A start-up sells walking robots to university and company labs that develop balance and gait software. Its first customers are waiting, so the first units must reach users' hands within the year, before the design has settled enough to justify heavy tooling. It needs a two-legged walking robot with a torso, no arms and point feet, which stays upright by stepping.

Researchers will run it for hours on flat, dry indoor floors, with people close by. It will stumble every day. A helper must be able to catch or lift it from either side with one hand. Anyone nearby must be able to cut motor power at the robot or by remote, and the computer should stay awake so that the log survives. One person should be able to change the battery in a minute or two. The robot must charge from the start-up's existing 54.6 V, 2 A charger, which has a two-pole round plug for a 12 mm panel socket.

The maker is a general precision-engineering firm. It has its own milling, turning, sheet-metal and assembly shops, and regular suppliers for castings, mouldings, printed parts, gears, heat treatment, coatings, cable sets and circuit boards.

| Need | Target or limit |
|---|---|
| Volume | 50 robots a year |
| Mass with battery | at most 21 kg |
| Height, legs at their longest | at most 1.0 m |
| Width, standing | at most 500 mm |
| Change in leg length, straightest to most folded | at least 330 mm |
| Sideways swing of each leg | at least 70° out, 15° in |
| Joint speed, unloaded | at least 700°/s |
| Landing force on one foot | 450 N |
| Upward pull at one side, when caught | 400 N |
| Payload on the torso | 100 N |
| Supply | 48 V nominal |
| Running time at 150 W mean draw | 1.4 h |
| Cost to make | at most €12,000 |

The designer's answer:

**What a stumbling robot asks of its joints**

A point foot has to be placed in three directions, so each leg needs three driven axes: hip abduction, hip pitch and knee. I take 18.5 kg as the working mass, which is 181 N.

- **Abduction.** On one leg the weight hangs 105 mm inboard of the hip: 181 N × 0.105 m = 19 N m. With the payload it is 30 N m.
- **Hip pitch.** A 450 N landing with the foot 100 mm ahead of the hip asks 45 N m.
- **Knee.** This is the worst axis. In a crouch with the hip about 490 mm up, the knee stands 208 mm behind the foot. One-leg stance asks 181 × 0.208 = 38 N m, and a 450 N landing 94 N m.

One actuator of 30 N m rated and 80 N m peak covers these cases except the last. The 38 N m stance is over the rating, but stepping halves its duty, to 27 N m rms. Sizing all six for the 94 N m landing would add mass to every joint; this motor falls short of it, as reported below.

**How long the legs should be**

The knee bends from 10° to 138°. Two links of 250 mm would change the leg's length by only 319 mm. Links of 360 mm would bring the robot to about 1.01 m. I choose 300 mm, which gives 215 to 598 mm from hip to foot centre, a change of 383 mm.

**Keeping the knee motor off the knee**

A motor at the knee saves a linkage, but its stator and rotor alone weigh 0.59 kg, and they would swing 300 mm from the hip. A belt keeps the motor at the hip, but at 2 kN of pull it needs an 80 mm pulley, far larger than the thigh's 34 mm knee end. I use a crank, a rod inside the thigh and a lever on the shank, with 40 mm throws and a 300 mm rod. They form a parallelogram, so the knee follows the motor one to one.

The lever leans 12°, which keeps the linkage at least 22° from dead centre. The rod force at peak torque is then at most 80 / (0.040 × sin 22°) = 5.3 kN. The 11 × 10 mm bowed part of the rod sees about 107 MPa, direct stress plus bending. The crank pin overhangs by 5.5 mm, which puts about 300 MPa at the root of its 10 mm journal. An 8 mm journal would see nearly 600.

**Packing six drums into two hips**

The abduction units sit ahead of a vertical bulkhead, with their noses through it. Each turns a bracket that holds the pitch unit on the inner side of the thigh, and the knee unit sits on the outer side. The rim of a pitch unit sweeps a radius of 99 mm about the abduction axis. With the hips 210 mm apart, the two rims clear each other at any pair of angles.

**One actuator, made 300 times a year**

The cost limit decides this: one design for all six joints gives 300 sets of gears and housings a year instead of three smaller batches. Only the knee units' rear plate differs. To save cost I also left out holding brakes and second encoders.

The bought frameless motor gives 3.2 N m rated and 8.5 N m peak. One planetary stage has a 12-tooth sun, three 48-tooth planets and a 108-tooth ring, a ratio of 10. At 95% efficiency that is 30 and 80 N m. A two-stage 30:1 set would allow a smaller motor, but it adds a gear stage six times over, and reflected rotor inertia grows with the square of the ratio, which hurts when a foot hits the floor.

A crossed roller bearing, 60 × 76 × 8 mm, carries each output. The worst tilt is on the knee unit, whose rod pulls 28 mm beyond the bearing's middle: 5.3 kN × 0.028 m, about 150 N m. The abduction unit sees up to 80 + 450 × 0.075 = 114 N m, when a landing behind the hip also draws the pitch unit's full torque. The planet pins run on through the carrier and stand out as the output's dowels.

**What each process asks of the shapes**

- **Frame.** Bulkhead, front and side plates are milled from 6061 plate and the deck from 7075; they join by M4 screws into edges, so no welding fixture is needed.
- **Legs.** Brackets, thighs, cranks, rods and shanks are milled from 7075. A closed thigh box cannot be milled, so it is an open body with a 5 mm plate screwed and dowelled on. The shank is pocketed from both sides down to a truss.
- **Gears.** Sun and planets are hobbed in 16MnCr5 and case-hardened. The planet bores are ground as needle races. The ring is broached in 42CrMo4 and reamed for its dowels together with its housing.
- **Actuator bodies.** These are turned, then drilled or milled.
- **Covers, tray, lids and foot sockets.** Moulding tools would not pay back at 50 sets a year, so these are PA12 printed from powder. Hood, shoulder cover and chest shield have 2.5 mm skins; hood, shoulder cover and tray have metal inserts for screws.
- **Feet.** Natural rubber balls, 62 mm across, are moulded and bonded on.

**Catching it, and stopping it**

Each side has a closed rail, laser cut from 8 mm 7075, with a hand opening of about 66 × 106 mm outside the torso. A 400 N pull at the middle of the outer bar bends two 8 × 8 mm arms: 200 N × 76 mm / 85 mm³ = 178 MPa. At a corner one arm takes nearly all of it, up to 358 MPa, still under the 470 MPa or so at which 7075 yields. The rail pries on its inner edge, so its three M5 screws take about 2 kN each on average. A pull at one corner loads mostly one of them, with up to 400 N × 89 mm / 6 mm = 5.9 kN. That is over the 5.1 kN proof load of an M4 of class 8.8, but under the 8.2 kN of an M5.

The stop button stands on top, where no leg reaches. The button, or the computer at the remote's stop key, opens a self-holding loop that drops a relay and a transistor switch in the motor rail. Computer and encoders keep their own feed. A full battery cannot absorb braking energy, so at 57.8 V a 4.7 ohm resistor is switched across the rail and takes about 700 W.

Every hip and knee axis ends on polyurethane pads one degree beyond its range. At peak torque they bear about 13 MPa at the hips and 16 MPa at the knees.

**Power and cables**

The running target needs 150 W × 1.4 h = 210 Wh, so I buy a 48 V, 5 Ah pack of 240 Wh. Computer, inertial unit, receiver, fan and charging socket are also bought.

Three 6 mm cables per leg carry power, logic feed and data from the power board to the first actuator and on to the next two, with slack loops at the hips. Nothing crosses the knee. Button, fan and charging socket mount on parts that stay on the deck, so no lead goes to a removable cover.

**Building and servicing**

Bulkhead, side plates and abduction units go together first, then the front plate, brackets, pitch units and thigh plates. Each leg arrives as a unit with its knee actuator, is screwed to its plate and then gets its knee pin. Deck, electronics, tray and covers follow. The battery slides out from behind a hatch with two screws.

**Check against the brief**

- **Volume, 50 a year:** the processes suit it; only the feet need a mould. First units within the year aren't shown: that needs a schedule with the suppliers' lead times.
- **Mass:** 18.5 kg estimated against 21; to be confirmed on the scales.
- **Height:** met, 892 mm over the stop button with the legs at their longest.
- **Width:** met, 442 mm over the rails.
- **Leg length change:** met, 383 mm.
- **Sideways swing:** met at the joint, 80° out and 22° in; far inward, the other leg must first be moved out of the way. The hip cable's loop closes tightly near 80° and needs a flex test.
- **Joint speed:** 860°/s expected, 1,433 rpm at the motor; to be tested.
- **Landing, 450 N:** missed in the 490 mm crouch, where the knee gives way above 80 / 0.208 = 385 N, and in any deeper one. The knee holds when it is within 178 mm of the foot's plumb line. Each hip axis likewise needs the foot within 178 mm of its own plumb line. The robot must land taller, and its handbook must say so: with the knee within 150 mm of the foot's plumb line, the landing takes 450 × 0.150 = 68 N m of the 80. A stumble into a deeper crouch can still fold the leg. The miss stays open: the knee needs 94 N m of peak torque for that crouch and more for deeper ones, or the start-up must agree to taller landings only, which it has yet to answer.
- **Catch, 400 N:** to be tested before any robot goes to a user. By the sums above, the rail's arms and its M5 screws hold a pull at the middle of the bar and at a corner, 5.9 kN against 8.2 kN on the worst screw. The deck beside the rail is milled down to 1.5 mm in places, so it is 7075, with nearly twice the yield strength of 6061. The test must include a corner pull and show that the deck and its M4 screws into the bulkhead hold too, since the rails sit behind them. Alone, the three M4 screws on that side would take 400 N × 142 mm / 4 mm = 14.2 kN from a rear-corner pull: 4.7 kN each if shared evenly, against 5.1 kN. That is too close, so the joint needs M5 screws or a brace before release.
- **Payload, 100 N:** missed in the same crouch, which asks 41 N m rms of a knee rated at 30. The robot must walk taller: at half duty the knee must stay within about 150 mm of the foot's plumb line to hold 30 N m rms. The covers have no payload mount, so a load must be fixed to the rails. Unless the knee's rating rises to 41 N m, the taller gait is a second question for the start-up.
- **48 V supply:** met.
- **Running time:** 1.6 h by arithmetic at 150 W; the real draw is to be tested.
- **Charger:** met by the 12 mm panel socket, two-pole and rated 60 V and 5 A against 54.6 V and 2 A.
- **Motor cut-off:** met, at the button and by remote, with the computer still on.
- **Battery change:** two screws and a sliding pack; to be timed.
- **Cost:** not costed; suppliers' quotes and shop hours must be added up against the €12,000 before release. The single actuator design, printed covers and absence of brakes serve it.

Other points remain. With no brakes, the robot folds when power is cut. The drivers short the motor windings to slow it, but the closing knee can still crush a finger, and the folded shank leaves no room for a guard. A warning sign, 50 mm a side, is therefore glued to the outside of each thigh beside the knee, and the handbook must tell helpers to hold the robot only by its rails. Neither removes the hazard. The fold must stop earlier to leave room for a finger or a guard; 128° would still give the 330 mm, but the gap it leaves has to be worked out. The sinking speed must be measured before delivery. The encoder repeats every 36° of the joint, so the robot starts folded and finds its stops before walking. The motor's continuous rating needs a heat run. There is no protection against water.

design.py (build123d, millimetres) builds the pieces and their assembly, and ends with product, the parts list, where each made piece names the folder of its shop programs. Its other words: bodies: what moves as one, the first standing still; joins: how the copies of a body hold; joints: a tree, each at 0 in the pose drawn; loops: pins that close a linkage; couples: gears, screws, belts and cables; cables: drawn only; order: each copy with the way it comes from, and how far; show: about six seconds of the product at work; yearly: how many are made in a year; spec: the ratings, loads, sizes and flows of such a product; drives: what moves each axis; balances: it walks, flies, swims or balances; tolerances: datums, sizes and fits that matter, by piece. Part 1 of 3:

FILE: design.py
"""Point-foot biped: two legs of three axes each, driven by six like planetary actuators at the hips."""

import functools
import math

from build123d import *


def polar(r, angle):
    return (r * math.cos(math.radians(angle)), r * math.sin(math.radians(angle)))


def bolt_circle(d, count, start=0):
    return [polar(d / 2, start + k * 360 / count) for k in range(count)]


def both_sides(points):
    return [(side * p[0], *p[1:]) for side in (1, -1) for p in points]


def symmetric(half):
    return [*half, *[(-p[0], *p[1:]) for p in reversed(half)]]


# Skeleton. The chest faces -y and the left leg is at +x.
HIP_X = 105
LINK = 300
LEVER, LEVER_ANGLE = 40, 168
BALL_R = 31
POSE = {"left": (0, 36.5, 80.5), "right": (5, 41.5, 103.5)}  # abduction, thigh behind plumb, bend of the knee
RANGES = ((-22, 80), (-28, 110), (10, 138))
OVERRUN = 1  # degrees from the end of a range to its stop pad
PAD_L, PAD_W, PAD_T, PAD_R, PAD_BACK = 13, 10, 8, 50.5, 10  # each stop is a flat polyurethane pad, bonded to a block of its link
HIP_Z = BALL_R + polar(LINK, POSE["left"][1])[0] + polar(LINK, POSE["left"][1] - POSE["left"][2])[0]

# Fits and fasteners. Screws and nuts in metal are set with medium-strength thread lock.
SLIP, PRESS, BEARING_PRESS, JOURNAL_PRESS, BOND, LEAD_IN = 0.04, 0.03, 0.015, 0.01, 0.06, 0.5
PITCH = {2.5: 0.45, 3: 0.5, 4: 0.7, 5: 0.8, 8: 1.25}
CLEAR = {2.5: 2.9, 3: 3.4, 4: 4.5, 5: 5.5}
CAP_HEAD = {2.5: (4.5, 2), 3: (5.5, 2.5), 4: (7, 3), 5: (8.5, 4)}  # ISO 4762: head and key
COUNTERBORE = {2.5: 5, 3: 6, 4: 8, 5: 9.5}
SUNK_HEAD = {2.5: 5.6, 3: 6.72}  # ISO 10642
INSERT_D, INSERT_L = 4, 6

# Actuator, along z from the rim of its rear plate to its output face
CASE_D, NOSE_D, CASE_BORE = 106, 89, 94
CASE_Z, MOUNT_Z, NOSE_Z, OUTPUT_Z = 5, 42, 60, 64
RIB_Z, RIB_PITCH, RIB_GROOVE, RIB_DEPTH, RIBS = 18, 2.6, 1.5, 1, 5
CASE_CIRCLE = 99
CASE_SCREWS, CLIP_HOLES = bolt_circle(CASE_CIRCLE, 8, 22.5), bolt_circle(CASE_CIRCLE, 8)
REAR_TAP, MOUNT_TAP, REAR_SEAT = 7, 9.5, 3
RIM_D, RIM_Z, REAR_BOSS_D, REAR_BOSS_Z = 105, 3, 86, -2
LIP_BORE, LIP_Z = 104, RIM_Z + 0.2  # the housing's lip centres the rear plate
KNEE_CLOCK = 135  # the knee actuator's x axis, from the thigh's
ABDUCTION_CLOCK = {"left": 135, "right": 0}  # keeps both sockets above the front plate
EAR_R, EAR_ANGLE, EAR_W, EAR_PAD_W, EAR_Z, EAR_SLOT, EAR_HOLE_D = 58, 105, 28, 12, 1, 5, 2.5
NOTCH_ANGLES, NOTCH_R, NOTCH_W = (-150,), 31, 6.5
EAR_HOLES = [polar(56, side * EAR_ANGLE + spread) for side in (1, -1) for spread in (11.5, -11.5)]
(CLIP_R, CLIP_REACH), CLIP_H, CLIP_T, CLIP_BAND, CLIP_W, HARNESS_D = polar(CASE_CIRCLE / 2, EAR_ANGLE - 90), 5.1, 1.5, 1.2, 6.4, 6
HOLLOW_D, LEDGE_Z, FLOOR_Z, TUBE_Z, SENSOR_WINDOW = 55, 18.5, 20.5, 23.5, 12
# The air gap, 86 x 21, bears 13 kPa of shear at the rated torque and 35 at the peak
STATOR_BORE, STATOR_D, STACK_Z, STACK, WINDING = 60, 86, CASE_Z, 21, 2.5
WINDING_GROOVE, WINDING_GROOVE_Z, ROTOR_RELIEF_Z, DISC_RECESS = (64, 83), 1.7, 4.3, (42, 83)  # the end turns run in grooves of the rear plate and the rotor hub
ROTOR_BORE, ROTOR_D, ROTOR_Z, DISC_Z, DISC_T, ROTOR_STEP, HUB_NOSE, HUB_TOP = 86.8, 93, STACK_Z, 29.2, 1.5, 1.5, 15, 35.5
REAR_BEARING, REAR_BEARING_Z = (15, 24, 5), 22  # 6802
PILOT_BEARING, PILOT_BEARING_Z = (5, 11, 5), 50.7  # 685
OUTPUT_BEARING = (60, 76, 8)  # CRBS 608 V crossed roller bearing
OUTPUT_BEARING_Z = NOSE_Z - OUTPUT_BEARING[2]
NOSE_END = NOSE_Z - 0.15  # short of the narrowest bearing, so that the clamp ring always bears on the outer ring
SHIM_T = 0.3  # between inner ring and link; picked 0.03 thicker than the gap that is measured there
MODULE, SUN_TEETH, PLANET_TEETH, SHIFT, BACKLASH = 0.7, 12, 48, 0.4, 0.03
RING_TEETH = SUN_TEETH + 2 * PLANET_TEETH
RATIO = 1 + RING_TEETH / SUN_TEETH
GEAR_Z, GEAR_W, GEAR_PLAY, THRUST_D, THRUST_T = 36.5, 13, 0.2, 14, 0.5
PLANET_HOLES, PLANET_HOLE_D = bolt_circle(21, 6), 6
RING_D, RING_Z, RING_W = 86, 36, 14  # the housing's bore centres it
RING_CIRCLE, RING_TAP, RING_DOWEL, RING_DOWEL_Z = 81.5, 6, (2.5, 12), 45
RING_SCREWS, RING_DOWELS = bolt_circle(RING_CIRCLE, 12), bolt_circle(RING_CIRCLE, 3, 15)
RING_DOWEL_SEAT = RING_DOWEL[0] - JOURNAL_PRESS  # reamed through housing and ring together, with the ring in place
SPLINE_D, SPLINE_BORE, SUN_PRESS, SUN_Z, ROTOR_FLOAT = 9.6, 8, 0.02, 25, 0.15  # the sun's teeth run on into the rotor hub as a spline
PIN_CIRCLE = MODULE * (SUN_TEETH + PLANET_TEETH)
PLANET_PINS, OUTPUT_SCREWS = bolt_circle(PIN_CIRCLE, 3), bolt_circle(PIN_CIRCLE, 6, 30)
PIN_D, PIN_L, CAGE_D, PLATE_D, PLATE_BORE, PLATE_T = 6, 36, 10, 61, 20, 3
PLANET_BORE = CAGE_D + 0.025  # leaves the needles 0.01 to 0.025 of play on an m6 pin
PLATE_Z, CARRIER_Z = GEAR_Z - GEAR_PLAY - THRUST_T - PLATE_T, GEAR_Z + GEAR_W + GEAR_PLAY + THRUST_T
PILLARS, PILLAR_D, PILLAR_TAP = bolt_circle(50, 3, 60), 10, 8.5  # set the planets' end play
PIN_SEAT, PIN_POSITION, DOWEL_HOLE, CARRIER_RELIEF = PIN_D - PRESS, 0.02, PIN_D + 0.05, 9
GREASE_Z, GREASE_T, GREASE_GAP = 31.3, 1, 0.2  # the wall between motor and gears
CLAMP_D, CLAMP_BORE, CLAMP_T = 88.5, 71, 3
HUB_D, HUB_H = 65, OUTPUT_Z - NOSE_Z - SHIM_T  # the collar by which a link sits on the output and clamps its bearing
MAGNET_D, MAGNET_T, MAGNET_SUNK = 10, 2.5, 2  # stands out of the rotor hub and its steel bearing, towards the encoder
BOARD_D, BOARD_T, LID_Z, POST_D, POST_Z, POST_SEAT = 54, 1.6, 12, 7.5, 4, 7
POST_CIRCLE = 45
POSTS = bolt_circle(POST_CIRCLE, 3)
BOARD_CLOCK, BRIDGE_Y, PHASE_PADS, PHASE_DRILL, LEAD_HOLE_D = 30, 10.6, [(x, 20) for x in (-9.4, 0, 9.4)], 2, 4
THERMISTOR_PADS, THERMAL_PAD = (-8.5, -20.5), (26, 11.5, 1)
BOARD = Pos(0, 0, LEDGE_Z) * Rot(180, 0, -BOARD_CLOCK)
BOARD_HOLES = bolt_circle(POST_CIRCLE, 3, BOARD_CLOCK)
LEAD_HOLES = [tuple((BOARD * Pos(*p)).position)[:2] for p in (*PHASE_PADS, THERMISTOR_PADS)]
SOCKET_R, SOCKET_ANGLES, SOCKET, PLUG_H, TONGUE_L = 17, {1: 60, -1: 180}, (7, 17, 7), 6, 8  # the bus comes in by one socket and goes on by the other
# Bus cables end in moulded right-angle plugs, whose outlets lie just over the rear plate
OUTLET_Z, BOOT_D, END_OUTLET, SIDE_OUTLET = LEDGE_Z - BOARD_T + CLIP_H, 6.8, (0, -12), (7, 0)
XT30_PINS = [(0, -5.6, 3.6, 2), (0, -0.6, 3.6, 2), *[(x, y, 1.6, 0.9) for y in (5.8, 3.6) for x in (-1.1, 1.1)]]  # x, y, pad, drill
XT60_PINS, XT60_HEEL = [(0, -3.6, 5, 2.8), (0, 3.6, 5, 2.8), (-6, -6.75, 2.6, 1.8), (-6, 6.75, 2.6, 1.8)], 3

# Thigh: x from hip to knee, y to the rear, z outward. Outlines are circles (x, y, radius) joined by tangents.
THIGH_HALF, THIGH_WALL, THIGH_EDGE, COVER_T, THIGH_HUB_R = 20, 3, 4, 5, 57
THIGH = [(0, 0, THIGH_HUB_R), (128, -138, -130), (184, -504, -500), (LINK, 0, 17), (270, 27, 25)]
THIGH_SCREWS = [(75, -14.5), (151, -0.6), (230, -1.5), (256, 47.8), (153, 49.7), (70, 51.2)]
THIGH_DOWELS = [polar(52.5, 315), (243, -3.5)]
HUB_SCREWS, HUB_SCREW_Z, SPIGOT_ARC, SPIGOT_T, SPIGOT_TOP = (100, 180, 285), -10.5, (90, 295), 6, -7.5  # radial, into the plate's spigot
THIGH_BOSS_R, THIGH_CORNER, THIGH_TAP, DOWEL_D, DOWEL_L, DOWEL_SUNK, PLATE_POCKET = 3.8, 4.5, 7.5, 4, 10, 2.7, 2.5
EDGE_ENDS, EDGE_PILOT = [(57, -29), (32, 56.5)], 2  # near these the rounded edge runs out, clear of the hub
FOLD_BUFFER, ANVIL_Y = [(248, -8.4), (257, -12.2), (266, -5.3), (258, -0.7)], 0.5  # ends the front wall; the shank folds flat onto it
FORK = [FOLD_BUFFER[3], FOLD_BUFFER[0], (257, -30), (340, -30), (340, 70), (264, 70), (264, 40)]
FORK_HALF = THIGH_HALF - COVER_T
STACK_END = THIGH_HALF + OUTPUT_Z
SEAT_Z = STACK_END - MOUNT_Z  # where the pitch and knee actuators seat, to either side of the leg's plane
KNEE_BEARING, KNEE_BALL_D, KNEE_BALL_W, KNEE_BALL_PLAY = (12, 22, 7), 18, 10, 0.03  # GE 12 C spherical plain bearing
KNEE_BEARING_SEAT = KNEE_BEARING[1] - PRESS
KNEE_BOSS_D, KNEE_BOSS_H, KNEE_BOSS_EDGE, KNEE_RECESS, KNEE_COLLAR, KNEE_BORE = 25.6, 3, 2, 20, 15, 18
SPACER_D = KNEE_BORE - 0.4  # the shank's bore keeps the spacer in line for the knee pin
KNEE_SEAT, THIGH_SEAT, WASHER_T = THIGH_HALF - 1, 3 - THIGH_HALF, 1.6
DOWEL_SEAT, DOWEL_SLIP = DOWEL_D - PRESS, DOWEL_D + 0.05
ROD_PIN, ROD_BUSH, ROD_T, ROD_EYE, ROD_W, ROD_NECK, ROD_BOW = 10, 14, 10, 10.5, 11, 7.5, 2.2
CRANK_Z, CRANK_TOP, CRANK_R, CRANK_HALF, CRANK_END = 5.5, 16.5, 28, 12.5, 52
# The crank pin is a flanged stud. A full nut of class 10, tightened to 22 N m, keeps the flange down under the rod's force.
FLANGE_D, FLANGE_T, STUD_D, STUD_HOLE, NUT_Z, NUT_ROOM = 20, 3, 8, 8.4, 12, 20
STUD_NUT, STUD_END = (13, 6.8), 20  # ISO 4032: flats and height
CIRCLIP, CRANK_PIN_Z = (8, 16, 1), -8.5  # DIN 6799: groove, outside, thickness
CRANK_PIN_ROOT, FLANGE_SEAT, ROD_PIN_SEAT, BUSH_SEAT = 0.4, FLANGE_D - PRESS, ROD_PIN - PRESS, ROD_BUSH - PRESS
# Stops are (angle of the pad's face, the side on which the pad lies)
KNEE_STOPS = [(LEVER_ANGLE - RANGES[2][0] + OVERRUN, 1), (LEVER_ANGLE - RANGES[2][1] - OVERRUN, -1)]  # met by the crank's flanks
KNEE_PAD_R, KNEE_RIB, KNEE_RIB_T, KNEE_RIB_Z = 38.5, (30, 56), 8, CRANK_TOP - PAD_W
SIGN_SIDE, SIGN_T, SIGN_AT = 50, 0.5, (255, 21)  # warns of the closing knee, on the thigh's outer face
GRIP, BRACKET_GRIP, MOUNT_GRIP = 5, 3.5, 4  # metal under the head of an output screw, of one in the hip bracket, and of a mounting screw

# Shank: x from knee to ball centre, y to the rear
SHANK_HALF, SHANK_FLANGE, RIB_HALF, TENON_HALF, TRUSS_RIB, TRUSS_CORNER = 13, 2.5, 5.5, 7, 2, 2.1
SLOT_HALF, SLOT_END, SLOT_TILT = 5.5, 12.5, 37  # the rod's slot stops this far from the knee axis and leaves a whole hub; its floor lies along the folded rod
KNEE_BEARING_Z = SHANK_HALF - KNEE_BEARING[2] / 2
KNEE_FACE = KNEE_BEARING_Z + KNEE_BALL_W / 2
FOOT_LEAN, FOOT_NECK, TENON_L, TENON_W = 10, 52, 32, 16
TRUSS = [(44, 9), (76, -18), (79, 5.5), (102, -20), (124, 1), (145, -21.5), (164, -3), (186, -22), (209, -3), (230, -22), (242, 2.5)]
SHANK_GROOVE = [(33.5, 8.8), (66, -17.6)]
FOOT_SCREWS = [-43, -29]  # along the foot's axis from the ball's centre
FOOT_SEAT, COLLAR_R, COLLAR_Z, CORE_R, TREAD_PITCH, TREAD = 10.5, 23.5, 23, 19, 2.6, 0.7
BALL_BORE = 2 * CORE_R + 0.1
BALL_SEAM, BALL_SEAMS = 0.5, [(0, 4.8, COLLAR_Z), (65, -BALL_R, -0.4), (-65, -BALL_R, -0.4)]  # fine meridians: angle, from and to

# Hip bracket: x down, y to the rear, z outward
BRACKET_Y, BRACKET_T, BRACKET_HALF, BRACKET_RING_T, BRACKET_R, BRACKET_NOSE = -67, 9, 43, 16, 56, 33
PITCH_LUG, ABDUCTION_LUG, STOP_ROOM = (39, 59), (30, 49), 1  # angles of the thigh plate's lug, and of the bracket's two from its inner side
PITCH_STOPS = [(PITCH_LUG[0] + RANGES[1][0] - OVERRUN, -1), (PITCH_LUG[1] + RANGES[1][1] + OVERRUN, 1)]
ABDUCTION_STOPS = [(180 - ABDUCTION_LUG[1] + RANGES[0][0] - OVERRUN, -1), (180 + ABDUCTION_LUG[1] + RANGES[0][1] + OVERRUN, 1)]
PITCH_STOP_TOP = -THIGH_HALF - STOP_ROOM

# Torso: x to the left, y to the rear, z up from the hip axes
REAR_Y = BRACKET_Y - OUTPUT_Z
BULKHEAD_Y, BULKHEAD_T = REAR_Y + MOUNT_Z, 8
DECK_Z, DECK_T, DECK_POCKET = 98, 6, 4.5
DECK_TOP = DECK_Z + DECK_T
TORSO_HALF, TORSO_BACK, SHOULDER_Z, WAIST_Z, SHELL = 147, 82, 156, 24, 2.5
CHEST_Y, CHEST_CROWN, CHEST_BACK, SLOPE_Y, SLOPE, BROW_R = -152, 1900, -140, -52, 38.5, 35
CHEST = [(54, -1, 14), (97, -56.5, 5), (130, -56.5, 44), (149, -30, 6), (128, -3, 9), (108, -3, 6), (89, 22, 9), (TORSO_HALF, 53, 14)]
SHIELD_SCREWS = [(0, 6), *both_sides([(78, -14.5), (137, -30)])]
SHIELD_GRIP, SKIRT_R, FRONT_EDGE = 3, 54, 2
HOOD_HALF, HOOD_TOP, HOOD_FRONT, HOOD_NOSE, HOOD_CORNER_Y, HOOD_R = 85, 248, -121, 53, -32, 9
HOOD_FLARE, HOOD_LIP = 12, 1.2
RAIL_X, RAIL_FRONT, RAIL_BACK, RAIL_W, RAIL_T, RAIL_ROOT = 221, -65, 57, 8, 8, 128
RAIL_SCREWS = [(134, y) for y in (-50, -1.5, 47)]
SIDE_X, SIDE_T, FRONT_T = 26, 8, 6
SIDE_REAR_Z, SIDE_FRONT_Z, SIDE_TOP_Y, FRAME_TAP = (-8, 32, 72), (5, 16), -103, 10
DECK_SCREWS = both_sides([(x, BULKHEAD_Y + BULKHEAD_T / 2) for x in (45, 90, 132)])
SHOULDER_SCREWS, CHEST_POSTS = both_sides([(139, 74)]), both_sides([(124, 68)])
HOOD_SCREWS, HATCH_SCREWS = both_sides([(77, -20), (77, 50)]), both_sides([(67, 186)])
BATTERY, BATTERY_Y, BATTERY_Z = (108, 146, 54), -69, 162
CONTACT, CONTACT_Z, CONTACT_EAR, CONTACT_SCREWS = (44, 20, 15), 180, 9, [(0, -15.7), (0, 15.7)]
HATCH_T, BATTERY_SWITCH, CONTACT_TONGUE, DOOR_ROOM, SILL = 3.5, (37, 27), 6, 1.5, 0.3
TRAY_BACK, TRAY_FLARE, TRAY_PLAY = 74, 2.5, 0.4
DETENT_Y, DETENT_Z, DETENT_W, DETENT_ROOT, DETENT_BARB = 28, 189, 12, 52, 0.6  # two sprung fingers hold the pack while the hatch is off
FOAM, FOAM_ROWS = (80, 10, 7), (12, 42)  # two strips on the hatch, squeezed to 5, press the pack home
TRAY_SCREWS, TRAY_FOOT = both_sides([(64, -52), (64, 52)]), 4
COMPUTER, COMPUTER_SCREWS = (100, 110, 40), both_sides([(42, -45), (42, 45)])
POWER_X, POWER_BOARD, STANDOFF_H = 107, (68, 112), 15
POWER_HOLES, LEG_SOCKETS = [(x, y) for x in (14, -28) for y in (-50, 50)], [(-15, -31), (-27, -31)]
# No plug fits another's socket: XT60PW, Micro-Fit, JST PH, JST XH, JST VH and Mini-Fit, each with its size, its place and the length of its plug's grip
PORTS = {"Supply": ((8.2, 15.6, 17), (14, 38.5), 12), "Computer": ((7.4, 12.7, 9.9), (-26, 24), 7.7), "Fan": ((4.5, 5.9, 6), (-18, 50), 2),
         "Stop": ((5.8, 7.4, 7), (-3, -6), 3), "Charger": ((8.5, 7.9, 9.4), (-8, 23), 7), "Resistor": ((5.4, 9.6, 12.8), (2, -42), 10.5)}
MINI_FIT_PINS = [(0, side * 4.2 / 2, 2.7, 1.4) for side in (-1, 1)]
VH_PINS = [(0, side * 3.96 / 2, 2.7, 1.7) for side in (-1, 1)]
RELAY, RELAY_AT, RELAY_PINS = (26, 26, 25), (18, -4.5), [(0, 9, 5.5, 3.2), (0, -9, 5.5, 3.2), (-9, 4, 2.6, 1.4), (-9, -4, 2.6, 1.4)]
RECEIVER, RECEIVER_X, RECEIVER_Y, RECEIVER_SPAN, IMU, IMU_Z, IMU_SPAN, TAB_T = (30, 22, 14), 99, -50, 40, (20, 24, 14), 10, 28, 2.5
RECEIVER_SCREWS, IMU_SCREWS = [(x - RECEIVER_X, y) for x, y in both_sides([(RECEIVER_SPAN / 2, RECEIVER_Y)])], both_sides([(IMU_SPAN / 2, IMU_Z)])
RESISTOR, RESISTOR_Y, RESISTOR_SPAN = (40, 20, 14), -92, 48  # takes the braking energy that a full pack refuses
RESISTOR_SCREWS = both_sides([(RESISTOR_SPAN / 2, RESISTOR_Y)])
FAN_Z, FAN_HOLES, PORT_X = 128, both_sides([(16, -16), (16, 16)]), 99  # 40 mm fan
# The stop button stands on a bridge of the battery tray and looks up through the hood's roof, where no leg reaches
BUTTON_Y, BUTTON_Z, BUTTON_DEPTH, BUTTON_WELL = 32, HOOD_TOP - SHELL - 0.5, 17, 33
BUTTON_BRIDGE, BUTTON_BRIDGE_T = (44, 40), 3
PANEL_HALF, PANEL_TOP, PANEL_FRONT, PANEL_FOOT, PANEL_SCREWS = 130, 149, 61, 3.5, both_sides([(72, 66), (121, 66)])
IMU_WAY, WAY_D = (0, -71), 16  # passes a USB-C plug
CROSSING_X, CROSSING_Y = 76, -83  # where each leg's cable is clipped to the deck, behind its front edge
LOOP_X, LOOP_Z = 43, 22  # where the pitch cable is clipped to the bulkhead
SLACK_X, SLACK_Z, SLACK_R, CLIP_SWING = 29, -45, 24, 40  # its slack hangs below, and its clip on the pitch actuator is turned down to meet it
DECK_CLIPS = both_sides([(CROSSING_X - CLIP_REACH, CROSSING_Y)])
BULKHEAD_CLIPS = both_sides([(LOOP_X - CLIP_REACH, LOOP_Z)])

BELOW = (Align.CENTER, Align.CENTER, Align.MAX)
ABOVE = (Align.CENTER, Align.CENTER, Align.MIN)


def rounded(corners):
    """A face through corners (x, y) or (x, y, radius)."""
    spots = []
    for k, corner in enumerate(corners):
        before, here, after = (Vector(*c[:2]) for c in (corners[k - 1], corner, corners[(k + 1) % len(corners)]))
        r = corner[2] if len(corner) > 2 else 0
        a, b = (before - here).normalized(), (after - here).normalized()
        half = math.radians(a.get_angle(b)) / 2
        spots.append([here + a * (r / math.tan(half)), here + (a + b).normalized() * (r / math.sin(half) - r), here + b * (r / math.tan(half))] if r else [here])
    return closed(spots)


def wrapped(circles, inset=0):
    """A face bounded by circles (x, y, radius) and their tangents, anticlockwise; a negative radius is a hollow."""
    circles = [(x, y, r - inset) for x, y, r in circles]
    normals = [math.degrees(math.atan2(b[1] - a[1], b[0] - a[0]) - math.acos((a[2] - b[2]) / math.dist(a[:2], b[:2]))) for a, b in zip(circles, circles[1:] + circles[:1])]
    spots = []
    for k, (x, y, r) in enumerate(circles):
        sweep = (normals[k] - normals[k - 1]) % math.copysign(360, r)
        spots.append([Vector(x, y) + Vector(polar(r, normals[k - 1] + sweep * f)) for f in ((0, 0.5, 1) if r else (0,))])
    return closed(spots)


def closed(spots):
    """A face, looking up, from corners of one point and arcs of three, joined by lines."""
    edges = []
    for spot, following in zip(spots, spots[1:] + spots[:1]):
        if len(spot) == 3:
            edges.append(Edge.make_three_point_arc(*spot))
        edges.append(Edge.make_line(spot[-1], following[0]))
    face = Face(Wire(edges))
    return face if face.normal_at().Z > 0 else -face


def chamfered(profile):
    """The points (r, z) of a turned profile whose corners may carry a chamfer as a third number."""
    points = []
    for k, corner in enumerate(profile):
        if len(corner) == 2:
            points.append(corner)
            continue
        for other in (profile[k - 1], profile[(k + 1) % len(profile)]):
            share = corner[2] / math.dist(corner[:2], other[:2])
            points.append((corner[0] + (other[0] - corner[0]) * share, corner[1] + (other[1] - corner[1]) * share))
    return points


def turn(profile, mode=Mode.ADD):
    revolve(Plane.XZ * rounded(chamfered(profile)), Axis.Z, mode=mode)


def ring_profile(bore, d, z0, z1, edge=0.3):
    return [(bore / 2, z0, edge), (d / 2, z0, edge), (d / 2, z1, edge), (bore / 2, z1, edge)]


def slab(face, z0, z1, mode=Mode.ADD, plane=Plane.XY):
    extrude(plane.offset(z0) * face, z1 - z0, dir=plane.z_dir, mode=mode)


def pocket(face, z0, z1, plane=Plane.XY):
    slab(face, z0, z1, Mode.SUBTRACT, plane)


def rounds(points, d, z0, z1, mode=Mode.ADD, plane=Plane.XY):
    add([plane * Pos(x, y, min(z0, z1)) * Solid.make_cylinder(d / 2, abs(z1 - z0)) for x, y in points], mode=mode)


def holes(points, d, z0, z1, plane=Plane.XY, mouth=0):
    """Holes from z0 to z1, with a 45 degree mouth at z0."""
    way = math.copysign(1, z1 - z0)
    entry = [(d / 2 + mouth, z0), (d / 2, z0 + way * mouth)] if mouth else [(d / 2, z0)]
    tool = Solid.revolve(Plane.XZ * rounded([(0, z0), *entry, (d / 2, z1), (0, z1)]), 360, Axis.Z)
    add([plane * Pos(x, y) * tool for x, y in points], mode=Mode.SUBTRACT)


def blind_threads(points, d, z0, z1, plane=Plane.XY):
    """Threads from z0 to z1; the core hole runs three pitches further."""
    holes(points, d, z0, z1, plane)
    holes(points, d - PITCH[d], z1, z1 + math.copysign(3 * PITCH[d], z1 - z0), plane)


def stroke(a, b, width):
    return wrapped([(*a, width / 2), (*b, width / 2)])


def strokes(points, width):
    """A band of one width along a line of points."""
    spots = [Vector(p) for p in points]
    ways = [(b - a).normalized() for a, b in zip(spots, spots[1:])]
    sides = [Vector(0, 0, 1).cross(a + b) * (width / 2 / (1 + a.dot(b))) for a, b in zip(ways[:1] + ways, ways + ways[-1:])]
    rim = [p + s for p, s in zip(spots, sides)] + [p - s for p, s in zip(spots, sides)][::-1]
    return rounded([(p.X, p.Y) for p in rim])


def milled(face, r):
    """The face with its corners rounded as a cutter leaves a pocket."""
    return Face(face.outer_wire().offset_2d(-r).offset_2d(r))


def oblong(x0, y0, x1, y1, r=0):
    return rounded([(x0, y0, r), (x1, y0, r), (x1, y1, r), (x0, y1, r)])


def annulus(bore, d):
    return Face(Wire.make_circle(d / 2), [Wire.make_circle(bore / 2)])


def stop_lug(start, end):
    """The lug that meets a hip stop's pads, between two angles."""
    angles = (start, (start + end) / 2, end)
    return closed([[Vector(polar(PAD_R + side * PAD_W / 2, a)) for a in angles[::side]] for side in (1, -1)])


def stop_block(angle, side):
    """The block behind a hip stop's pad."""
    return (Rot(0, 0, angle) * oblong(0, side * PAD_T, CASE_D, side * (PAD_T + PAD_BACK)) & annulus(NOSE_D, 2 * BRACKET_R)).face()


CENTRE = [(0, 0)]
FRONT = Plane.XZ  # sketches in x and z; depth runs forward, as -y
BRACKET_FACE = Plane((0, 0, 0), (0, 0, 1), (0, -1, 0))  # the hip bracket as the abduction actuator meets it
SIDE = Plane.YZ  # sketches in y and z; depth runs along x


# Covers

SLOPE_PLANE = Plane((0, SLOPE_Y, SHOULDER_Z), (1, 0, 0), (0, *polar(1, 90 + SLOPE)))


@functools.cache
def torso_form(inset=0):
    """Shoulders and chest as one block: flat top, forward slope and crowned front."""
    top, low = SHOULDER_Z - inset, -70
    brow = SLOPE_Y + inset * math.tan(math.radians(SLOPE / 2))
    run, drop = polar(150, SLOPE)
    with BuildPart() as form:
        slab(rounded([(TORSO_BACK - inset, low), (TORSO_BACK - inset, top, 7 - inset), (brow, top, BROW_R - inset), (brow - run, top - drop), (brow - run, low)]), -160, 160, plane=SIDE)
        rounds([(0, CHEST_Y + CHEST_CROWN)], 2 * (CHEST_CROWN - inset), low, top + 1, Mode.INTERSECT)
        fillet(form.edges().filter_by(GeomType.ELLIPSE), 22 - inset)
    return form.part


@functools.cache
def torso_shell():
    """The skin from which the shoulder cover and the chest shield are cut."""
    outline = rounded(symmetric([*CHEST, (TORSO_HALF, 200)]))
    with BuildPart() as room:
        add(torso_form(SHELL))
        slab(Face(outline.outer_wire().offset_2d(-SHELL)), -100, 160, Mode.INTERSECT, FRONT)
    with BuildPart() as breastplate:
        add(torso_form(-1.5))
        slab(rounded(symmetric([(53, 26, 8), (99, 62, 6), (94, 86), (70, 106)])), 100, 160, Mode.INTERSECT, FRONT)
        pocket(hood_foot(HOOD_FLARE + 0.3), 0, HOOD_TOP)
    with BuildPart() as seams:
        for side in (1, -1):
            for line in ([(139, 150), (131, 76), (131, 59), (96, 46), (96, 34)], [(134, 112), (116, 109), (104, 121)]):
                slab(strokes([(side * x, z) for x, z in line], 1), 50, 160, plane=FRONT)
        add(torso_form(0.7), mode=Mode.SUBTRACT)
    with BuildPart() as shell:
        add(torso_form())
        slab(outline, -100, 160, Mode.INTERSECT, FRONT)
        skin = torso_form().shell()
        rim = FRONT * outline.outer_wire()
        middles = [(edge, edge @ 0.5) for edge in shell.edges()]
        fillet([edge for edge, p in middles if skin.distance_to(p) < 0.01 and rim.distance_to((p.X, 0, p.Z)) < 0.01], 4.5)
        add(breastplate.part)
        add(room.part, mode=Mode.SUBTRACT)
        pocket(rounded([(CHEST_BACK, -80), (100, -80), (100, DECK_TOP), (RAIL_FRONT - 1, DECK_TOP), (-68, 76, 60), (-73, 58, 3), (-131, 58, 3), (CHEST_BACK, 50)]), -170, 170, SIDE)
        add(seams.part, mode=Mode.SUBTRACT)
    return shell.part


@functools.cache
def hood_form(inset=0):
    """The hood as a block with bevelled brow, cheeks and roof edges, rounded all over."""
    eave, brow = (HOOD_HALF, HOOD_CORNER_Y, 232), (HOOD_NOSE, HOOD_FRONT, 190)
    ridge = (72, -40, HOOD_TOP)
    facets = [(eave, (HOOD_HALF, 0, eave[2]), (ridge[0], 0, HOOD_TOP)), (eave, brow, (HOOD_NOSE, HOOD_FRONT, 0)), (brow, ridge, (0, *ridge[1:]))]
    with BuildPart() as form:
        slab(oblong(HOOD_R - HOOD_HALF, HOOD_FRONT + HOOD_R, HOOD_HALF - HOOD_R, TORSO_BACK - HOOD_R), 70, HOOD_TOP - HOOD_R)
        for a, b, c in facets:
            out = (Vector(b) - Vector(a)).cross(Vector(c) - Vector(a)).normalized()
            for side in (1, -1)[:1 + (abs(out.X) > 0.01)]:
                normal = Vector(side * out.X, out.Y, out.Z)
                split(bisect_by=Plane(Vector(side * a[0], *a[1:]) - normal * HOOD_R, z_dir=normal), keep=Keep.BOTTOM)
        offset(amount=HOOD_R - inset, kind=Kind.ARC)
    return form.part


def hood_plan(out):
    """The ends of the hood's cheek from above, moved out by so much."""
    lean = math.atan2(HOOD_HALF - HOOD_NOSE, HOOD_CORNER_Y - HOOD_FRONT)
    return [(HOOD_NOSE + out * math.tan(math.pi / 4 - lean / 2), HOOD_FRONT - out), (HOOD_HALF + out, HOOD_CORNER_Y - out * math.tan(lean / 2))]


def hood_foot(out):
    nose, corner = hood_plan(out)
    return rounded(symmetric([(*nose, HOOD_R + out), (*corner, HOOD_R + out), (corner[0], TORSO_BACK + 0.5, 8)]))


def hood_seat(up):
    """The shoulder's top and slope from the side, raised by up."""
    brow, top = SLOPE_Y - up * math.tan(math.radians(SLOPE / 2)), SHOULDER_Z + up
    run, drop = polar(200, SLOPE)
    return rounded([(130, 0), (130, top), (brow, top, BROW_R + up), (brow - run, top - drop), (brow - run, 0)])


def make_shoulder_cover():
    with BuildPart() as posts:
        rounds(SHOULDER_SCREWS, 13, DECK_TOP, DECK_TOP + 12)
        rounds(CHEST_POSTS, 10, -BULKHEAD_Y, 160, plane=FRONT)
        add(torso_form(1.5), mode=Mode.INTERSECT)
    with BuildPart() as cover:
        add(torso_shell())
        split(bisect_by=Plane.XY.offset(WAIST_Z + 0.2))
        add(posts.part)
        holes(SHOULDER_SCREWS, INSERT_D, DECK_TOP, DECK_TOP + INSERT_L + 2)
        holes(CHEST_POSTS, INSERT_D, -BULKHEAD_Y, INSERT_L + 2 - BULKHEAD_Y, FRONT)
        pocket(rounded(symmetric([(*hood_plan(-7)[0], 5), (HOOD_HALF - 14, -50, 5), (HOOD_HALF - 14, TORSO_BACK - 7.5, 5)])), 100, 170)  # opening under the hood
        holes(HOOD_SCREWS, CLEAR[3], SHOULDER_Z - 5, SHOULDER_Z)
        for side in (1, -1):
            for y in (RAIL_FRONT - 1, RAIL_BACK - RAIL_W - 0.5):
                pocket(oblong(y - 0.2, DECK_TOP - 1, y + RAIL_W + 1.4, DECK_TOP + RAIL_T + 0.5), side * 143, side * 150, SIDE)
            pocket(Sketch([oblong(y, 123, y + 2.5, 144) for y in (5.7 * k - 22 for k in range(17))]), side * (TORSO_HALF - 0.8), side * 150, SIDE)
            pocket(Sketch([stroke((side * (107 - 2 * k), -83 - 9.5 * k), (side * (123 - 2.5 * k), -91.5 - 9.5 * k), 3.6) for k in range(3)]), -6, 3, SLOPE_PLANE)
        pocket(oblong(-PANEL_HALF - 0.3, DECK_TOP, PANEL_HALF + 0.3, PANEL_TOP + 0.3), 5 - TORSO_BACK, -90, FRONT)  # lifts off over the rear panel
    return cover.part


def make_rear_panel():
    """Stays on the deck with fan and charging port, so that no lead goes to a cover."""
    gusset = rounded([(PANEL_FRONT, DECK_TOP), (TORSO_BACK, DECK_TOP), (TORSO_BACK, PANEL_TOP), (PANEL_FRONT, DECK_TOP + PANEL_FOOT)])
    with BuildPart() as panel:
        slab(oblong(-PANEL_HALF, TORSO_BACK - SHELL, PANEL_HALF, TORSO_BACK), DECK_TOP, PANEL_TOP)
        slab(oblong(-PANEL_HALF, PANEL_FRONT, PANEL_HALF, TORSO_BACK), DECK_TOP, DECK_TOP + PANEL_FOOT)
        for x in (-PANEL_HALF, PANEL_HALF - SHELL):
            slab(gusset, x, x + SHELL, plane=SIDE)
        pocket(Sketch([stroke((x, FAN_Z - h), (x, FAN_Z + h), 3.5) for x, h in both_sides([(3, 16), (9, 13), (15, 7)])]), 5 - TORSO_BACK, -90, FRONT)
        holes([(x, FAN_Z + z) for x, z in FAN_HOLES], CLEAR[3], 5 - TORSO_BACK, -90, FRONT)
        holes([(PORT_X, FAN_Z)], 12.4, 5 - TORSO_BACK, -90, FRONT)
        holes(PANEL_SCREWS, CLEAR[3], DECK_TOP, DECK_TOP + PANEL_FOOT)
    return panel.part


def make_chest_shield():
    with BuildPart() as bosses:
        rounds(SHIELD_SCREWS, 13.5, -CHEST_BACK, 160, plane=FRONT)
        add(torso_form(1.5), mode=Mode.INTERSECT)
    with BuildSketch() as skirts:
        with Locations((HIP_X, 0)):
            Circle(SKIRT_R + 3)
            Circle(SKIRT_R, mode=Mode.SUBTRACT)
        add(oblong(98, -70, 170, -33), mode=Mode.INTERSECT)
        mirror(about=Plane.YZ)
    with BuildPart() as shield:
        add(torso_shell())
        split(bisect_by=Plane.XY.offset(WAIST_Z - 0.2), keep=Keep.BOTTOM)
        add(bosses.part)
        slab(skirts.sketch, 0.5 - BULKHEAD_Y, 1.5 - CHEST_BACK, plane=FRONT)
        holes(SHIELD_SCREWS, CLEAR[4], -CHEST_BACK, 160, FRONT)
        holes(SHIELD_SCREWS, 8.4, SHIELD_GRIP - CHEST_BACK, 160, FRONT)
        pocket(Sketch([stroke((side * (116 - 8 * k), -14 - 5.5 * k), (side * (129 - 8 * k), -33.5 - 5.5 * k), 3) for k in range(3) for side in (1, -1)]), 3 - CHEST_BACK, 160, FRONT)
    return shield.part


def make_hood():
    cheek = Plane((HOOD_HALF, HOOD_CORNER_Y, 0), (HOOD_HALF - HOOD_NOSE, HOOD_CORNER_Y - HOOD_FRONT, 0), (HOOD_CORNER_Y - HOOD_FRONT, HOOD_NOSE - HOOD_HALF, 0))
    with BuildPart() as flutes:
        for corners in ([(55, 228.5), (-17, 228.5, 12), (-37, 216), (-35, 212.5), (-17, 222.5, 9), (43, 222.5)], [(63, 195.5), (-30, 195.5), (-41.5, 185), (-39.5, 182), (-29, 190.5), (48, 190.5)]):
            slab(rounded(corners), -90, 90, plane=SIDE)
        add(hood_form(1.5), mode=Mode.SUBTRACT)
    with BuildPart() as seams:
        for line in ([(77, 230.5), (-14, 230.5), (-26, 226), (-38, 216.5), (-63, 193)], [(59, 206), (3, 206), (-3, 209), (-31, 207.5), (-41.5, 186)]):
            slab(strokes(line, 0.9), -90, 90, plane=SIDE)
        add(hood_form(0.6), mode=Mode.SUBTRACT)
    with BuildPart() as relief:
        slab(Sketch([oblong(y, 199, y + 1.2, 214) for y in (28, 34, 40, 46)]), HOOD_HALF - 0.8, 90, plane=SIDE)
        slab(Sketch([stroke((-24 - 3.3 * k, 182 - 3.3 * k), (-16.5 - 2.6 * k, 172.5 - 3.1 * k), 2) for k in range(4)]), -4, 2, plane=cheek)
        slab(strokes([(-35, 192), (-36, 186), (-47, 177), (-48, 167)], 2.4), -1.2, 2, plane=cheek)
        slab(strokes([(-50, 165), (-48, 145)], 0.9), -0.6, 2, plane=cheek)
        mirror(about=Plane.YZ)
        slab(strokes(symmetric([(45.5, 112), (45.5, 182)]), 1), -HOOD_FRONT - 0.8, 130, plane=FRONT)
    with BuildPart() as hood:
        add(hood_form())
        slab(hood_seat(HOOD_LIP), -130, 130, plane=SIDE)
        fillet(hood.edges(Select.NEW), HOOD_FLARE - 0.5)
        slab(hood_foot(HOOD_FLARE), 0, HOOD_TOP + 1, Mode.INTERSECT)
        pocket(hood_seat(0), -130, 130, SIDE)
        add(hood_form(SHELL), mode=Mode.SUBTRACT)
        for cuts in (flutes, seams, relief):
            add(cuts.part, mode=Mode.SUBTRACT)
        rounds(HOOD_SCREWS, 13, SHOULDER_Z, SHOULDER_Z + 11)
        holes(HOOD_SCREWS, INSERT_D, SHOULDER_Z, SHOULDER_Z + INSERT_L + 2)
        holes([(0, BUTTON_Y)], BUTTON_WELL, HOOD_TOP, BUTTON_Z)
        # battery door
        pocket(oblong(-BATTERY[0] / 2 - DOOR_ROOM, BATTERY_Z - SILL, BATTERY[0] / 2 + DOOR_ROOM, BATTERY_Z + BATTERY[2] + DOOR_ROOM, 4), 5 - TORSO_BACK, -90, FRONT)
        pocket(oblong(-74, BATTERY_Z - 4, 74, 180), -TORSO_BACK, -90, FRONT)
        rounds(HATCH_SCREWS, 10, 1 - TORSO_BACK, 10 - TORSO_BACK, plane=FRONT)
        holes(HATCH_SCREWS, INSERT_D, -TORSO_BACK, INSERT_L + 2 - TORSO_BACK, FRONT)
    return hood.part


def make_battery_hatch():
    half, top = BATTERY[0] / 2, BATTERY_Z + BATTERY[2]
    with BuildPart() as hatch:
        slab(oblong(-73, BATTERY_Z - 3.5, 73, top + 6, 6), -TORSO_BACK, -TORSO_BACK - HATCH_T, plane=FRONT)
        slab(oblong(-half - 1, BATTERY_Z + 0.2, half + 1, top + 1, 4), -TORSO_BACK, -BATTERY_Y - BATTERY[1] - 0.8, plane=FRONT)
        pocket(oblong(6 - half, BATTERY_Z + 6, half - 6, top - 6, 3), -TORSO_BACK, 0, FRONT)
        holes(HATCH_SCREWS, CLEAR[3], -TORSO_BACK, -90, FRONT)
        holes([(BATTERY_SWITCH[0], BATTERY_Z + BATTERY_SWITCH[1])], 20, -TORSO_BACK, -90, FRONT)  # a finger reaches the pack's switch
    return hatch.part


# Frame

HIP_SEATS = both_sides([(HIP_X, 0)])
HIP_SCREWS = both_sides([(HIP_X + x, z) for x, z in CASE_SCREWS])
SIDE_REAR_SCREWS, SIDE_FRONT_SCREWS = (both_sides([(SIDE_X, z) for z in row]) for row in (SIDE_REAR_Z, SIDE_FRONT_Z))
SIDE_TOP_SCREWS = both_sides([(SIDE_X, SIDE_TOP_Y)])
STANDOFFS = [(POWER_X + x, y) for x, y in POWER_HOLES]
DECK_THREADS = STANDOFFS + RECEIVER_SCREWS + RESISTOR_SCREWS + PANEL_SCREWS + DECK_CLIPS


def make_bulkhead():
    """Its rear face, with the stop blocks, is at z = 0; the abduction actuators seat on the other."""
    with BuildSketch() as blocks:
        add([Pos(HIP_X, 0) * stop_block(*stop) for stop in ABDUCTION_STOPS])
        mirror(about=Plane.YZ)
    with BuildPart() as bulkhead:
        slab(rounded(symmetric([(36, -21, 10), (64, -60, 12), (122, -60, 12), (152, -37, 30), (166, -14, 12), (166, 43, 4), (150, 43, 5), (143, 60, 20), (143, DECK_Z)])), 0, BULKHEAD_T)
        holes(HIP_SEATS, NOSE_D, BULKHEAD_T, 0, mouth=LEAD_IN)
        holes(HIP_SCREWS + SIDE_REAR_SCREWS, CLEAR[4], 0, BULKHEAD_T)
        holes(HIP_SCREWS, COUNTERBORE[4], 0, BULKHEAD_T - MOUNT_GRIP)
        slab(blocks.sketch, -PAD_L, 0)
        holes(CHEST_POSTS, CLEAR[3], 0, BULKHEAD_T)
        holes(IMU_SCREWS + BULKHEAD_CLIPS, 3, 0, BULKHEAD_T)
        for side in (1, -1):  # lightening windows
            pocket(rounded([(side * x, z, 6) for x, z in ((37, 12), (78, 60), (108, 64), (108, 80), (37, 80))]), 0, BULKHEAD_T)
        blind_threads([(x, BULKHEAD_T / 2) for x, _ in DECK_SCREWS], 4, -DECK_Z, FRAME_TAP - DECK_Z, FRONT)
    return bulkhead.part


def make_deck():
    with BuildPart() as deck:
        slab(rounded(symmetric([(53, -112, 6), (53, BULKHEAD_Y, 6), (143, BULKHEAD_Y, 2), (143, -64, 6), (TORSO_HALF, -58, 6), (TORSO_HALF, TORSO_BACK, 4.5)])), 0, DECK_T)
        for side in (1, -1):
            room = ((72, -39), (126, -39), (126, 12), (134, 22), (134, 40), (116.5, 44), (116.5, 61), (86, 61), (86, 44), (72, 44))  # for the knee actuator and its cable as the leg swings out
            pocket(rounded([(side * x, y, 6) for x, y in room]), 0, DECK_POCKET)
            pocket(oblong(side * 8, -34, side * 52, 34, 8), 0, DECK_T)
        pocket(oblong(-52, 56, 52, 72, 6), 0, DECK_POCKET)
        holes(DECK_SCREWS + SIDE_TOP_SCREWS, CLEAR[4], 0, DECK_T)
        holes(both_sides(RAIL_SCREWS), 5, 0, DECK_T)
        holes(TRAY_SCREWS, 4, 0, DECK_T)
        holes(DECK_THREADS, 3, 0, DECK_T)
        holes(SHOULDER_SCREWS + COMPUTER_SCREWS, CLEAR[3], 0, DECK_T)
        holes(SHOULDER_SCREWS, COUNTERBORE[3], 0, DECK_T / 2)
        holes([IMU_WAY], WAY_D, 0, DECK_T)
    return deck.part


def make_side_plate():
    front = CHEST_BACK + FRONT_T
    with BuildPart() as plate:
        slab(rounded([(front, -17, 3), (BULKHEAD_Y, -17), (BULKHEAD_Y, DECK_Z), (-112, DECK_Z, 3), (front, 40, 20)]), 0, SIDE_T)
        pocket(rounded([(-125, 28, 5), (-105, 28, 5), (-105, 90, 5)]), 0, SIDE_T)
        blind_threads([(z, SIDE_T / 2) for z in SIDE_REAR_Z], 4, BULKHEAD_Y, BULKHEAD_Y - FRAME_TAP, SIDE)
        blind_threads([(z, SIDE_T / 2) for z in SIDE_FRONT_Z], 4, front, front + FRAME_TAP, SIDE)
        blind_threads([(SIDE_TOP_Y, SIDE_T / 2)], 4, -DECK_Z, FRAME_TAP - DECK_Z, FRONT)
    return plate.part


def make_front_plate():
    with BuildPart() as plate:
        slab(rounded(symmetric([(41, -21, 10), (68, -55, 10), (94, -55, 4), (98, -52.5, 6), (122, -51, 40), (144, -31, 4), (125, -9.5, 6), (56, -9.5, 8), (34, 22, 5)])), 0, FRONT_T)
        fillet(plate.edges().group_by(Axis.Z)[-1], FRONT_EDGE)
        holes(SHIELD_SCREWS, 4, 0, FRONT_T)
        holes(SIDE_FRONT_SCREWS, CLEAR[4], 0, FRONT_T)
    return plate.part


def make_guard_rail():
    with BuildPart() as rail:
        slab(rounded([(RAIL_ROOT, RAIL_FRONT, 2), (RAIL_X, RAIL_FRONT, 12), (RAIL_X, RAIL_BACK, 12), (RAIL_ROOT, RAIL_BACK, 2)]), 0, RAIL_T)
        pocket(oblong(RAIL_ROOT + 13, RAIL_FRONT + RAIL_W, RAIL_X - RAIL_W, RAIL_BACK - RAIL_W, 4), 0, RAIL_T)
        holes(RAIL_SCREWS, CLEAR[5], 0, RAIL_T)
    return rail.part


CONTACT_FACE = Plane((0, BATTERY_Y, CONTACT_Z), (1, 0, 0), (0, -1, 0))


def contact_outline(room=0):
    x, y = CONTACT[0] / 2 + room, CONTACT[1] / 2 + room
    return oblong(-x, -y, x, y, 3 + room)

def make_battery_tray():
    half, top, back = BATTERY[0] / 2 + TRAY_PLAY, BATTERY_Z + BATTERY[2] + 0.5, TRAY_BACK
    throat, tip = back - 3 * TRAY_FLARE, BATTERY[0] / 2 - DETENT_BARB

    def mouth(y, out):
        return FRONT.offset(-y) * oblong(-half - out, BATTERY_Z - out, half + out, top + out, 2 + out)

    with BuildPart() as tray:
        slab(oblong(-half - 3, DECK_TOP, half + 3, top + SHELL), 58, -58, plane=FRONT)
        slab(oblong(-half - 4.5, BATTERY_Z - 4.5, half + 4.5, top + 4.5, 4), -58, -back, plane=FRONT)
        slab(oblong(-half - 3, BATTERY_Z - 3, half + 3, top - 12), 3 - BATTERY_Y, 58, plane=FRONT)
        slab(oblong(-69.5, -58, 69.5, 58, 3), DECK_TOP, DECK_TOP + TRAY_FOOT)
        pocket(oblong(-half, BATTERY_Z, half, top, 2), -BATTERY_Y, -back, FRONT)
        pocket(rounded(symmetric([(half - 2.4, DECK_TOP), (half - 2.4, BATTERY_Z - 3, 8)])), 80, -58, FRONT)
        loft([mouth(throat, 0), mouth(back, TRAY_FLARE)], mode=Mode.SUBTRACT)
        pocket(oblong(-42, DECK_TOP + 8, 42, BATTERY_Z - 14, 8), -70, 70, SIDE)
        window = symmetric([(15, -42, 8), (15, DETENT_ROOT, 1), (12.5, DETENT_ROOT, 1), (DETENT_W / 2, DETENT_Y - 2)])
        pocket(rounded([(y, DETENT_Z + z, *r) for z, y, *r in window]), -70, 70, SIDE)
        barb = [(half, DETENT_Y + 2), (tip, DETENT_Y + 0.5), (tip, DETENT_Y - 0.5), (half, DETENT_Y - 2)]
        for side in (1, -1):
            slab(rounded([(side * x, y) for x, y in barb]), DETENT_Z - DETENT_W / 2, DETENT_Z + DETENT_W / 2)
        pocket(oblong(-38, -42, 38, 52, 8), BATTERY_Z - 5, top + 5)
        front, rear = (BUTTON_Y + side * BUTTON_BRIDGE[1] / 2 for side in (-1, 1))
        slab(rounded(symmetric([(half + 3, top + SHELL), (half + 3, top + 2 * SHELL), (BUTTON_BRIDGE[0] / 2, BUTTON_Z)])), -rear, -front, plane=FRONT)
        pocket(oblong(-70, front + BUTTON_BRIDGE_T, 70, rear - BUTTON_BRIDGE_T), top + SHELL, BUTTON_Z - BUTTON_BRIDGE_T)
        holes([(0, BUTTON_Y)], 16.4, BUTTON_Z, top)
        pocket(contact_outline(0.3), -5, CONTACT[2], CONTACT_FACE)
        rounds(CONTACT_SCREWS, 10, 1, CONTACT_EAR, plane=CONTACT_FACE)
        holes(CONTACT_SCREWS, INSERT_D, CONTACT_EAR, CONTACT_EAR - INSERT_L - 1, CONTACT_FACE)
        holes(TRAY_SCREWS, CLEAR[4], DECK_TOP, DECK_TOP + TRAY_FOOT)
    return tray.part


# Legs


def output_hub(face, way, plane=Plane.XY, depth=GRIP, grip=GRIP):
    """The collar, dowel holes and screw holes by which a link sits on an actuator that lies toward way."""
    rounds(CENTRE, HUB_D, face, face + way * HUB_H, plane=plane)
    holes(CENTRE, OUTPUT_BEARING[0], face + way * HUB_H, face, plane, LEAD_IN)
    holes(PLANET_PINS, DOWEL_HOLE, face, face - way * depth, plane)
    holes(OUTPUT_SCREWS, CLEAR[5], face, face - way * depth, plane)
    if depth > grip:
        holes(OUTPUT_SCREWS, COUNTERBORE[5], face - way * grip, face - way * depth, plane)


def make_hip_bracket():
    inner = BRACKET_RING_T - SEAT_Z
    with BuildSketch() as lugs:  # meet the pads on the bulkhead
        add(Rot(0, 0, -90) * stop_lug(*ABDUCTION_LUG))
        add(oblong(0, -SEAT_Z, BRACKET_HALF, inner), mode=Mode.INTERSECT)
        mirror(about=Plane.YZ)
    with BuildPart() as bracket:
        slab(wrapped([(-BRACKET_HALF, BRACKET_Y, 0), (BRACKET_HALF, BRACKET_Y, 0), (BRACKET_HALF, BRACKET_Y + BRACKET_T, 0), (0, 0, BRACKET_R), (-BRACKET_HALF, BRACKET_Y + BRACKET_T, 0)]), -SEAT_Z, inner)
        slab(wrapped([(-BRACKET_HALF, inner, 0), (BRACKET_HALF, inner, 0), (0, 0, BRACKET_NOSE)]), -BRACKET_Y - BRACKET_T, -BRACKET_Y, plane=FRONT)
        output_hub(-BRACKET_Y, 1, BRACKET_FACE, BRACKET_T, BRACKET_GRIP)
        slab(lugs.sketch, -BRACKET_Y, PAD_L - BRACKET_Y, plane=FRONT)
        for angle, side in PITCH_STOPS:  # the ring is sunk where the thigh plate's lug swings
            pocket(Rot(0, 0, angle) * oblong(0, side * PAD_T, CASE_D, -side * CASE_D), PITCH_STOP_TOP - PAD_L, inner)
            slab(stop_block(angle, side), inner, PITCH_STOP_TOP)
        holes(CENTRE, NOSE_D, -SEAT_Z, inner, mouth=LEAD_IN)
        holes(CASE_SCREWS, CLEAR[4], -SEAT_Z, inner)
        holes(CASE_SCREWS, COUNTERBORE[4], MOUNT_GRIP - SEAT_Z, inner)
    return bracket.part


KNEE = [(LINK, 0)]
HUB_SCREW_SEATS = [Plane((*polar(THIGH_HUB_R, a), HUB_SCREW_Z), (0, 0, 1), (*polar(1, a), 0)) for a in HUB_SCREWS]


def thigh_room(ribs=()):
    """The thigh's inside, between its walls, its screw bosses and the anvil behind the fold buffer."""
    with BuildSketch() as room:
        add(wrapped(THIGH, THIGH_WALL))
        with Locations(THIGH_SCREWS + THIGH_DOWELS):
            Circle(THIGH_BOSS_R, mode=Mode.SUBTRACT)
        add([oblong(THIGH_SCREWS[2][0], -20, FOLD_BUFFER[2][0], ANVIL_Y), *ribs], mode=Mode.SUBTRACT)
    return Face(milled(room.face(), THIGH_CORNER).outer_wire(), room.face().inner_wires())


def knee_rib(angle, side):
    """The rib behind a knee stop's pad."""
    seat = CRANK_HALF + PAD_T
    return Rot(0, 0, angle) * oblong(KNEE_RIB[0], side * seat, KNEE_RIB[1], side * (seat + KNEE_RIB_T), 1)


def knee_boss(way):
    """The raised eye on a cheek of the thigh's fork, and the collar that bears on the knee bearing's inner ring."""
    face, top = way * THIGH_HALF, way * (THIGH_HALF + KNEE_BOSS_H)
    add(Solid.make_cone(KNEE_BOSS_D / 2, KNEE_BOSS_D / 2 - KNEE_BOSS_EDGE, KNEE_BOSS_EDGE, Plane((LINK, 0, top - way * KNEE_BOSS_EDGE), z_dir=(0, 0, way))))
    rounds(KNEE, KNEE_BOSS_D, face, top - way * KNEE_BOSS_EDGE)
    rounds(KNEE, KNEE_COLLAR, way * KNEE_FACE, way * FORK_HALF)
    holes(KNEE, KNEE_RECESS, top, way * KNEE_SEAT)
    holes(KNEE, KNEE_BEARING[0], way * KNEE_SEAT, 0, mouth=LEAD_IN)


def edge_run_outs():
    """Where the thigh's rounded edge ends: the centre of each run-out, and the way into the metal."""
    path = wrapped(THIGH, -EDGE_PILOT / 2).outer_wire()
    centres = [path.closest_points(spot)[0] for spot in EDGE_ENDS]
    return [(centre, (wrapped(THIGH).outer_wire().closest_points(centre)[0] - centre).normalized()) for centre in centres]


@functools.cache
def make_left_thigh():
    floor = THIGH_HALF - THIGH_WALL
    room = thigh_room([knee_rib(*stop) for stop in KNEE_STOPS])
    with BuildSketch() as deep:
        add(room)
        add(oblong(245, -80, 400, 80), mode=Mode.SUBTRACT)
        fillet(deep.vertices().group_by(Axis.X)[-1], THIGH_CORNER)
    with BuildSketch() as nut_way:
        SlotArc(Edge.make_circle(LEVER, Plane.XY, *sorted(angle for angle, _ in KNEE_STOPS)), NUT_ROOM)
    (front, rearward), (back, forward) = edge_run_outs()
    root = rounded([(p.X, p.Y) for p in (Vector(-70, -90), Vector(60, -90), front, front + 8 * rearward, back + 8 * forward, back, Vector(-70, 90))])
    pilot, foot = EDGE_PILOT / 2, THIGH_HALF - THIGH_EDGE
    flank = [Vector(pilot + THIGH_EDGE, foot) + Vector(polar(THIGH_EDGE, a)) for a in (180, 135, 90)]
    run_out = Solid.revolve(Plane.XZ * closed([[Vector(0, foot)], flank, [flank[2] + Vector(0, 1)], [Vector(0, THIGH_HALF + 1)]]), 360, Axis.Z)
    with BuildPart() as thigh:
        slab(wrapped(THIGH), -FORK_HALF, THIGH_HALF)
        fillet(thigh.edges().group_by(Axis.Z)[-1], THIGH_EDGE)
        slab(wrapped(THIGH) & root, foot, THIGH_HALF)
        add([Pos(end) * run_out for end in (front, back)], mode=Mode.SUBTRACT)
        rounds(CENTRE, 2 * BRACKET_R, floor - 1, SEAT_Z)
        pocket(thigh_room(), -FORK_HALF, KNEE_RIB_Z)
        pocket(room, KNEE_RIB_Z, FORK_HALF)
        pocket(rounded(FORK), -FORK_HALF, FORK_HALF)
        pocket(deep.sketch, FORK_HALF, floor)
        pocket(nut_way.sketch, floor, STUD_END)  # the crank pin's nut swings here
        knee_boss(1)
        holes(CENTRE, NOSE_D, SEAT_Z, CRANK_TOP, mouth=LEAD_IN)
        holes(CASE_SCREWS, CLEAR[4], floor, SEAT_Z)
        holes(CASE_SCREWS, COUNTERBORE[4], floor, SEAT_Z - MOUNT_GRIP)
        blind_threads(THIGH_SCREWS, 3, -FORK_HALF, THIGH_TAP - FORK_HALF)
        holes(THIGH_DOWELS, DOWEL_SEAT, -FORK_HALF, THIGH_TAP - FORK_HALF)
        for seat in HUB_SCREW_SEATS:
            holes(CENTRE, CLEAR[3], 0.2, -THIGH_WALL - 1, seat, (SUNK_HEAD[3] - CLEAR[3]) / 2 + 0.2)
    return thigh.part


def make_right_thigh():
    with BuildPart() as thigh:
        mirror(make_left_thigh(), Plane.XY)
    return thigh.part


@functools.cache
def make_left_thigh_plate():
    with BuildSketch() as spigot:
        SlotArc(Edge.make_circle(THIGH_HUB_R - THIGH_WALL - SLIP - SPIGOT_T / 2, Plane.XY, *SPIGOT_ARC), SPIGOT_T)
    with BuildPart() as cover:
        slab(wrapped(THIGH), -THIGH_HALF, -FORK_HALF)
        fillet(cover.edges().group_by(Axis.Z)[0], THIGH_EDGE)
        pocket(rounded([(58, -14, 7), (130, 5, 60), (242, 5, 7), (242, 42, 7), (58, 44, 7)]), -FORK_HALF - PLATE_POCKET, -FORK_HALF)
        output_hub(-THIGH_HALF, -1)
        slab(stop_lug(*PITCH_LUG), -THIGH_HALF - PAD_L, -THIGH_HALF)  # meets the pads of the hip bracket
        knee_boss(-1)
        slab(spigot.sketch, -FORK_HALF, SPIGOT_TOP)
        for seat in HUB_SCREW_SEATS:
            holes(CENTRE, 3, 0, -THIGH_WALL - SPIGOT_T - 1, seat)
        holes(THIGH_SCREWS, CLEAR[3], -THIGH_HALF, -FORK_HALF)
        holes(THIGH_SCREWS, COUNTERBORE[3], -THIGH_HALF, THIGH_SEAT)
        holes(THIGH_DOWELS, DOWEL_SLIP, -FORK_HALF, -FORK_HALF - DOWEL_SUNK)
    return cover.part


def make_right_thigh_plate():
    with BuildPart() as cover:
        mirror(make_left_thigh_plate(), Plane.XY)
    return cover.part


LEVER_EYE = polar(LEVER, LEVER_ANGLE)
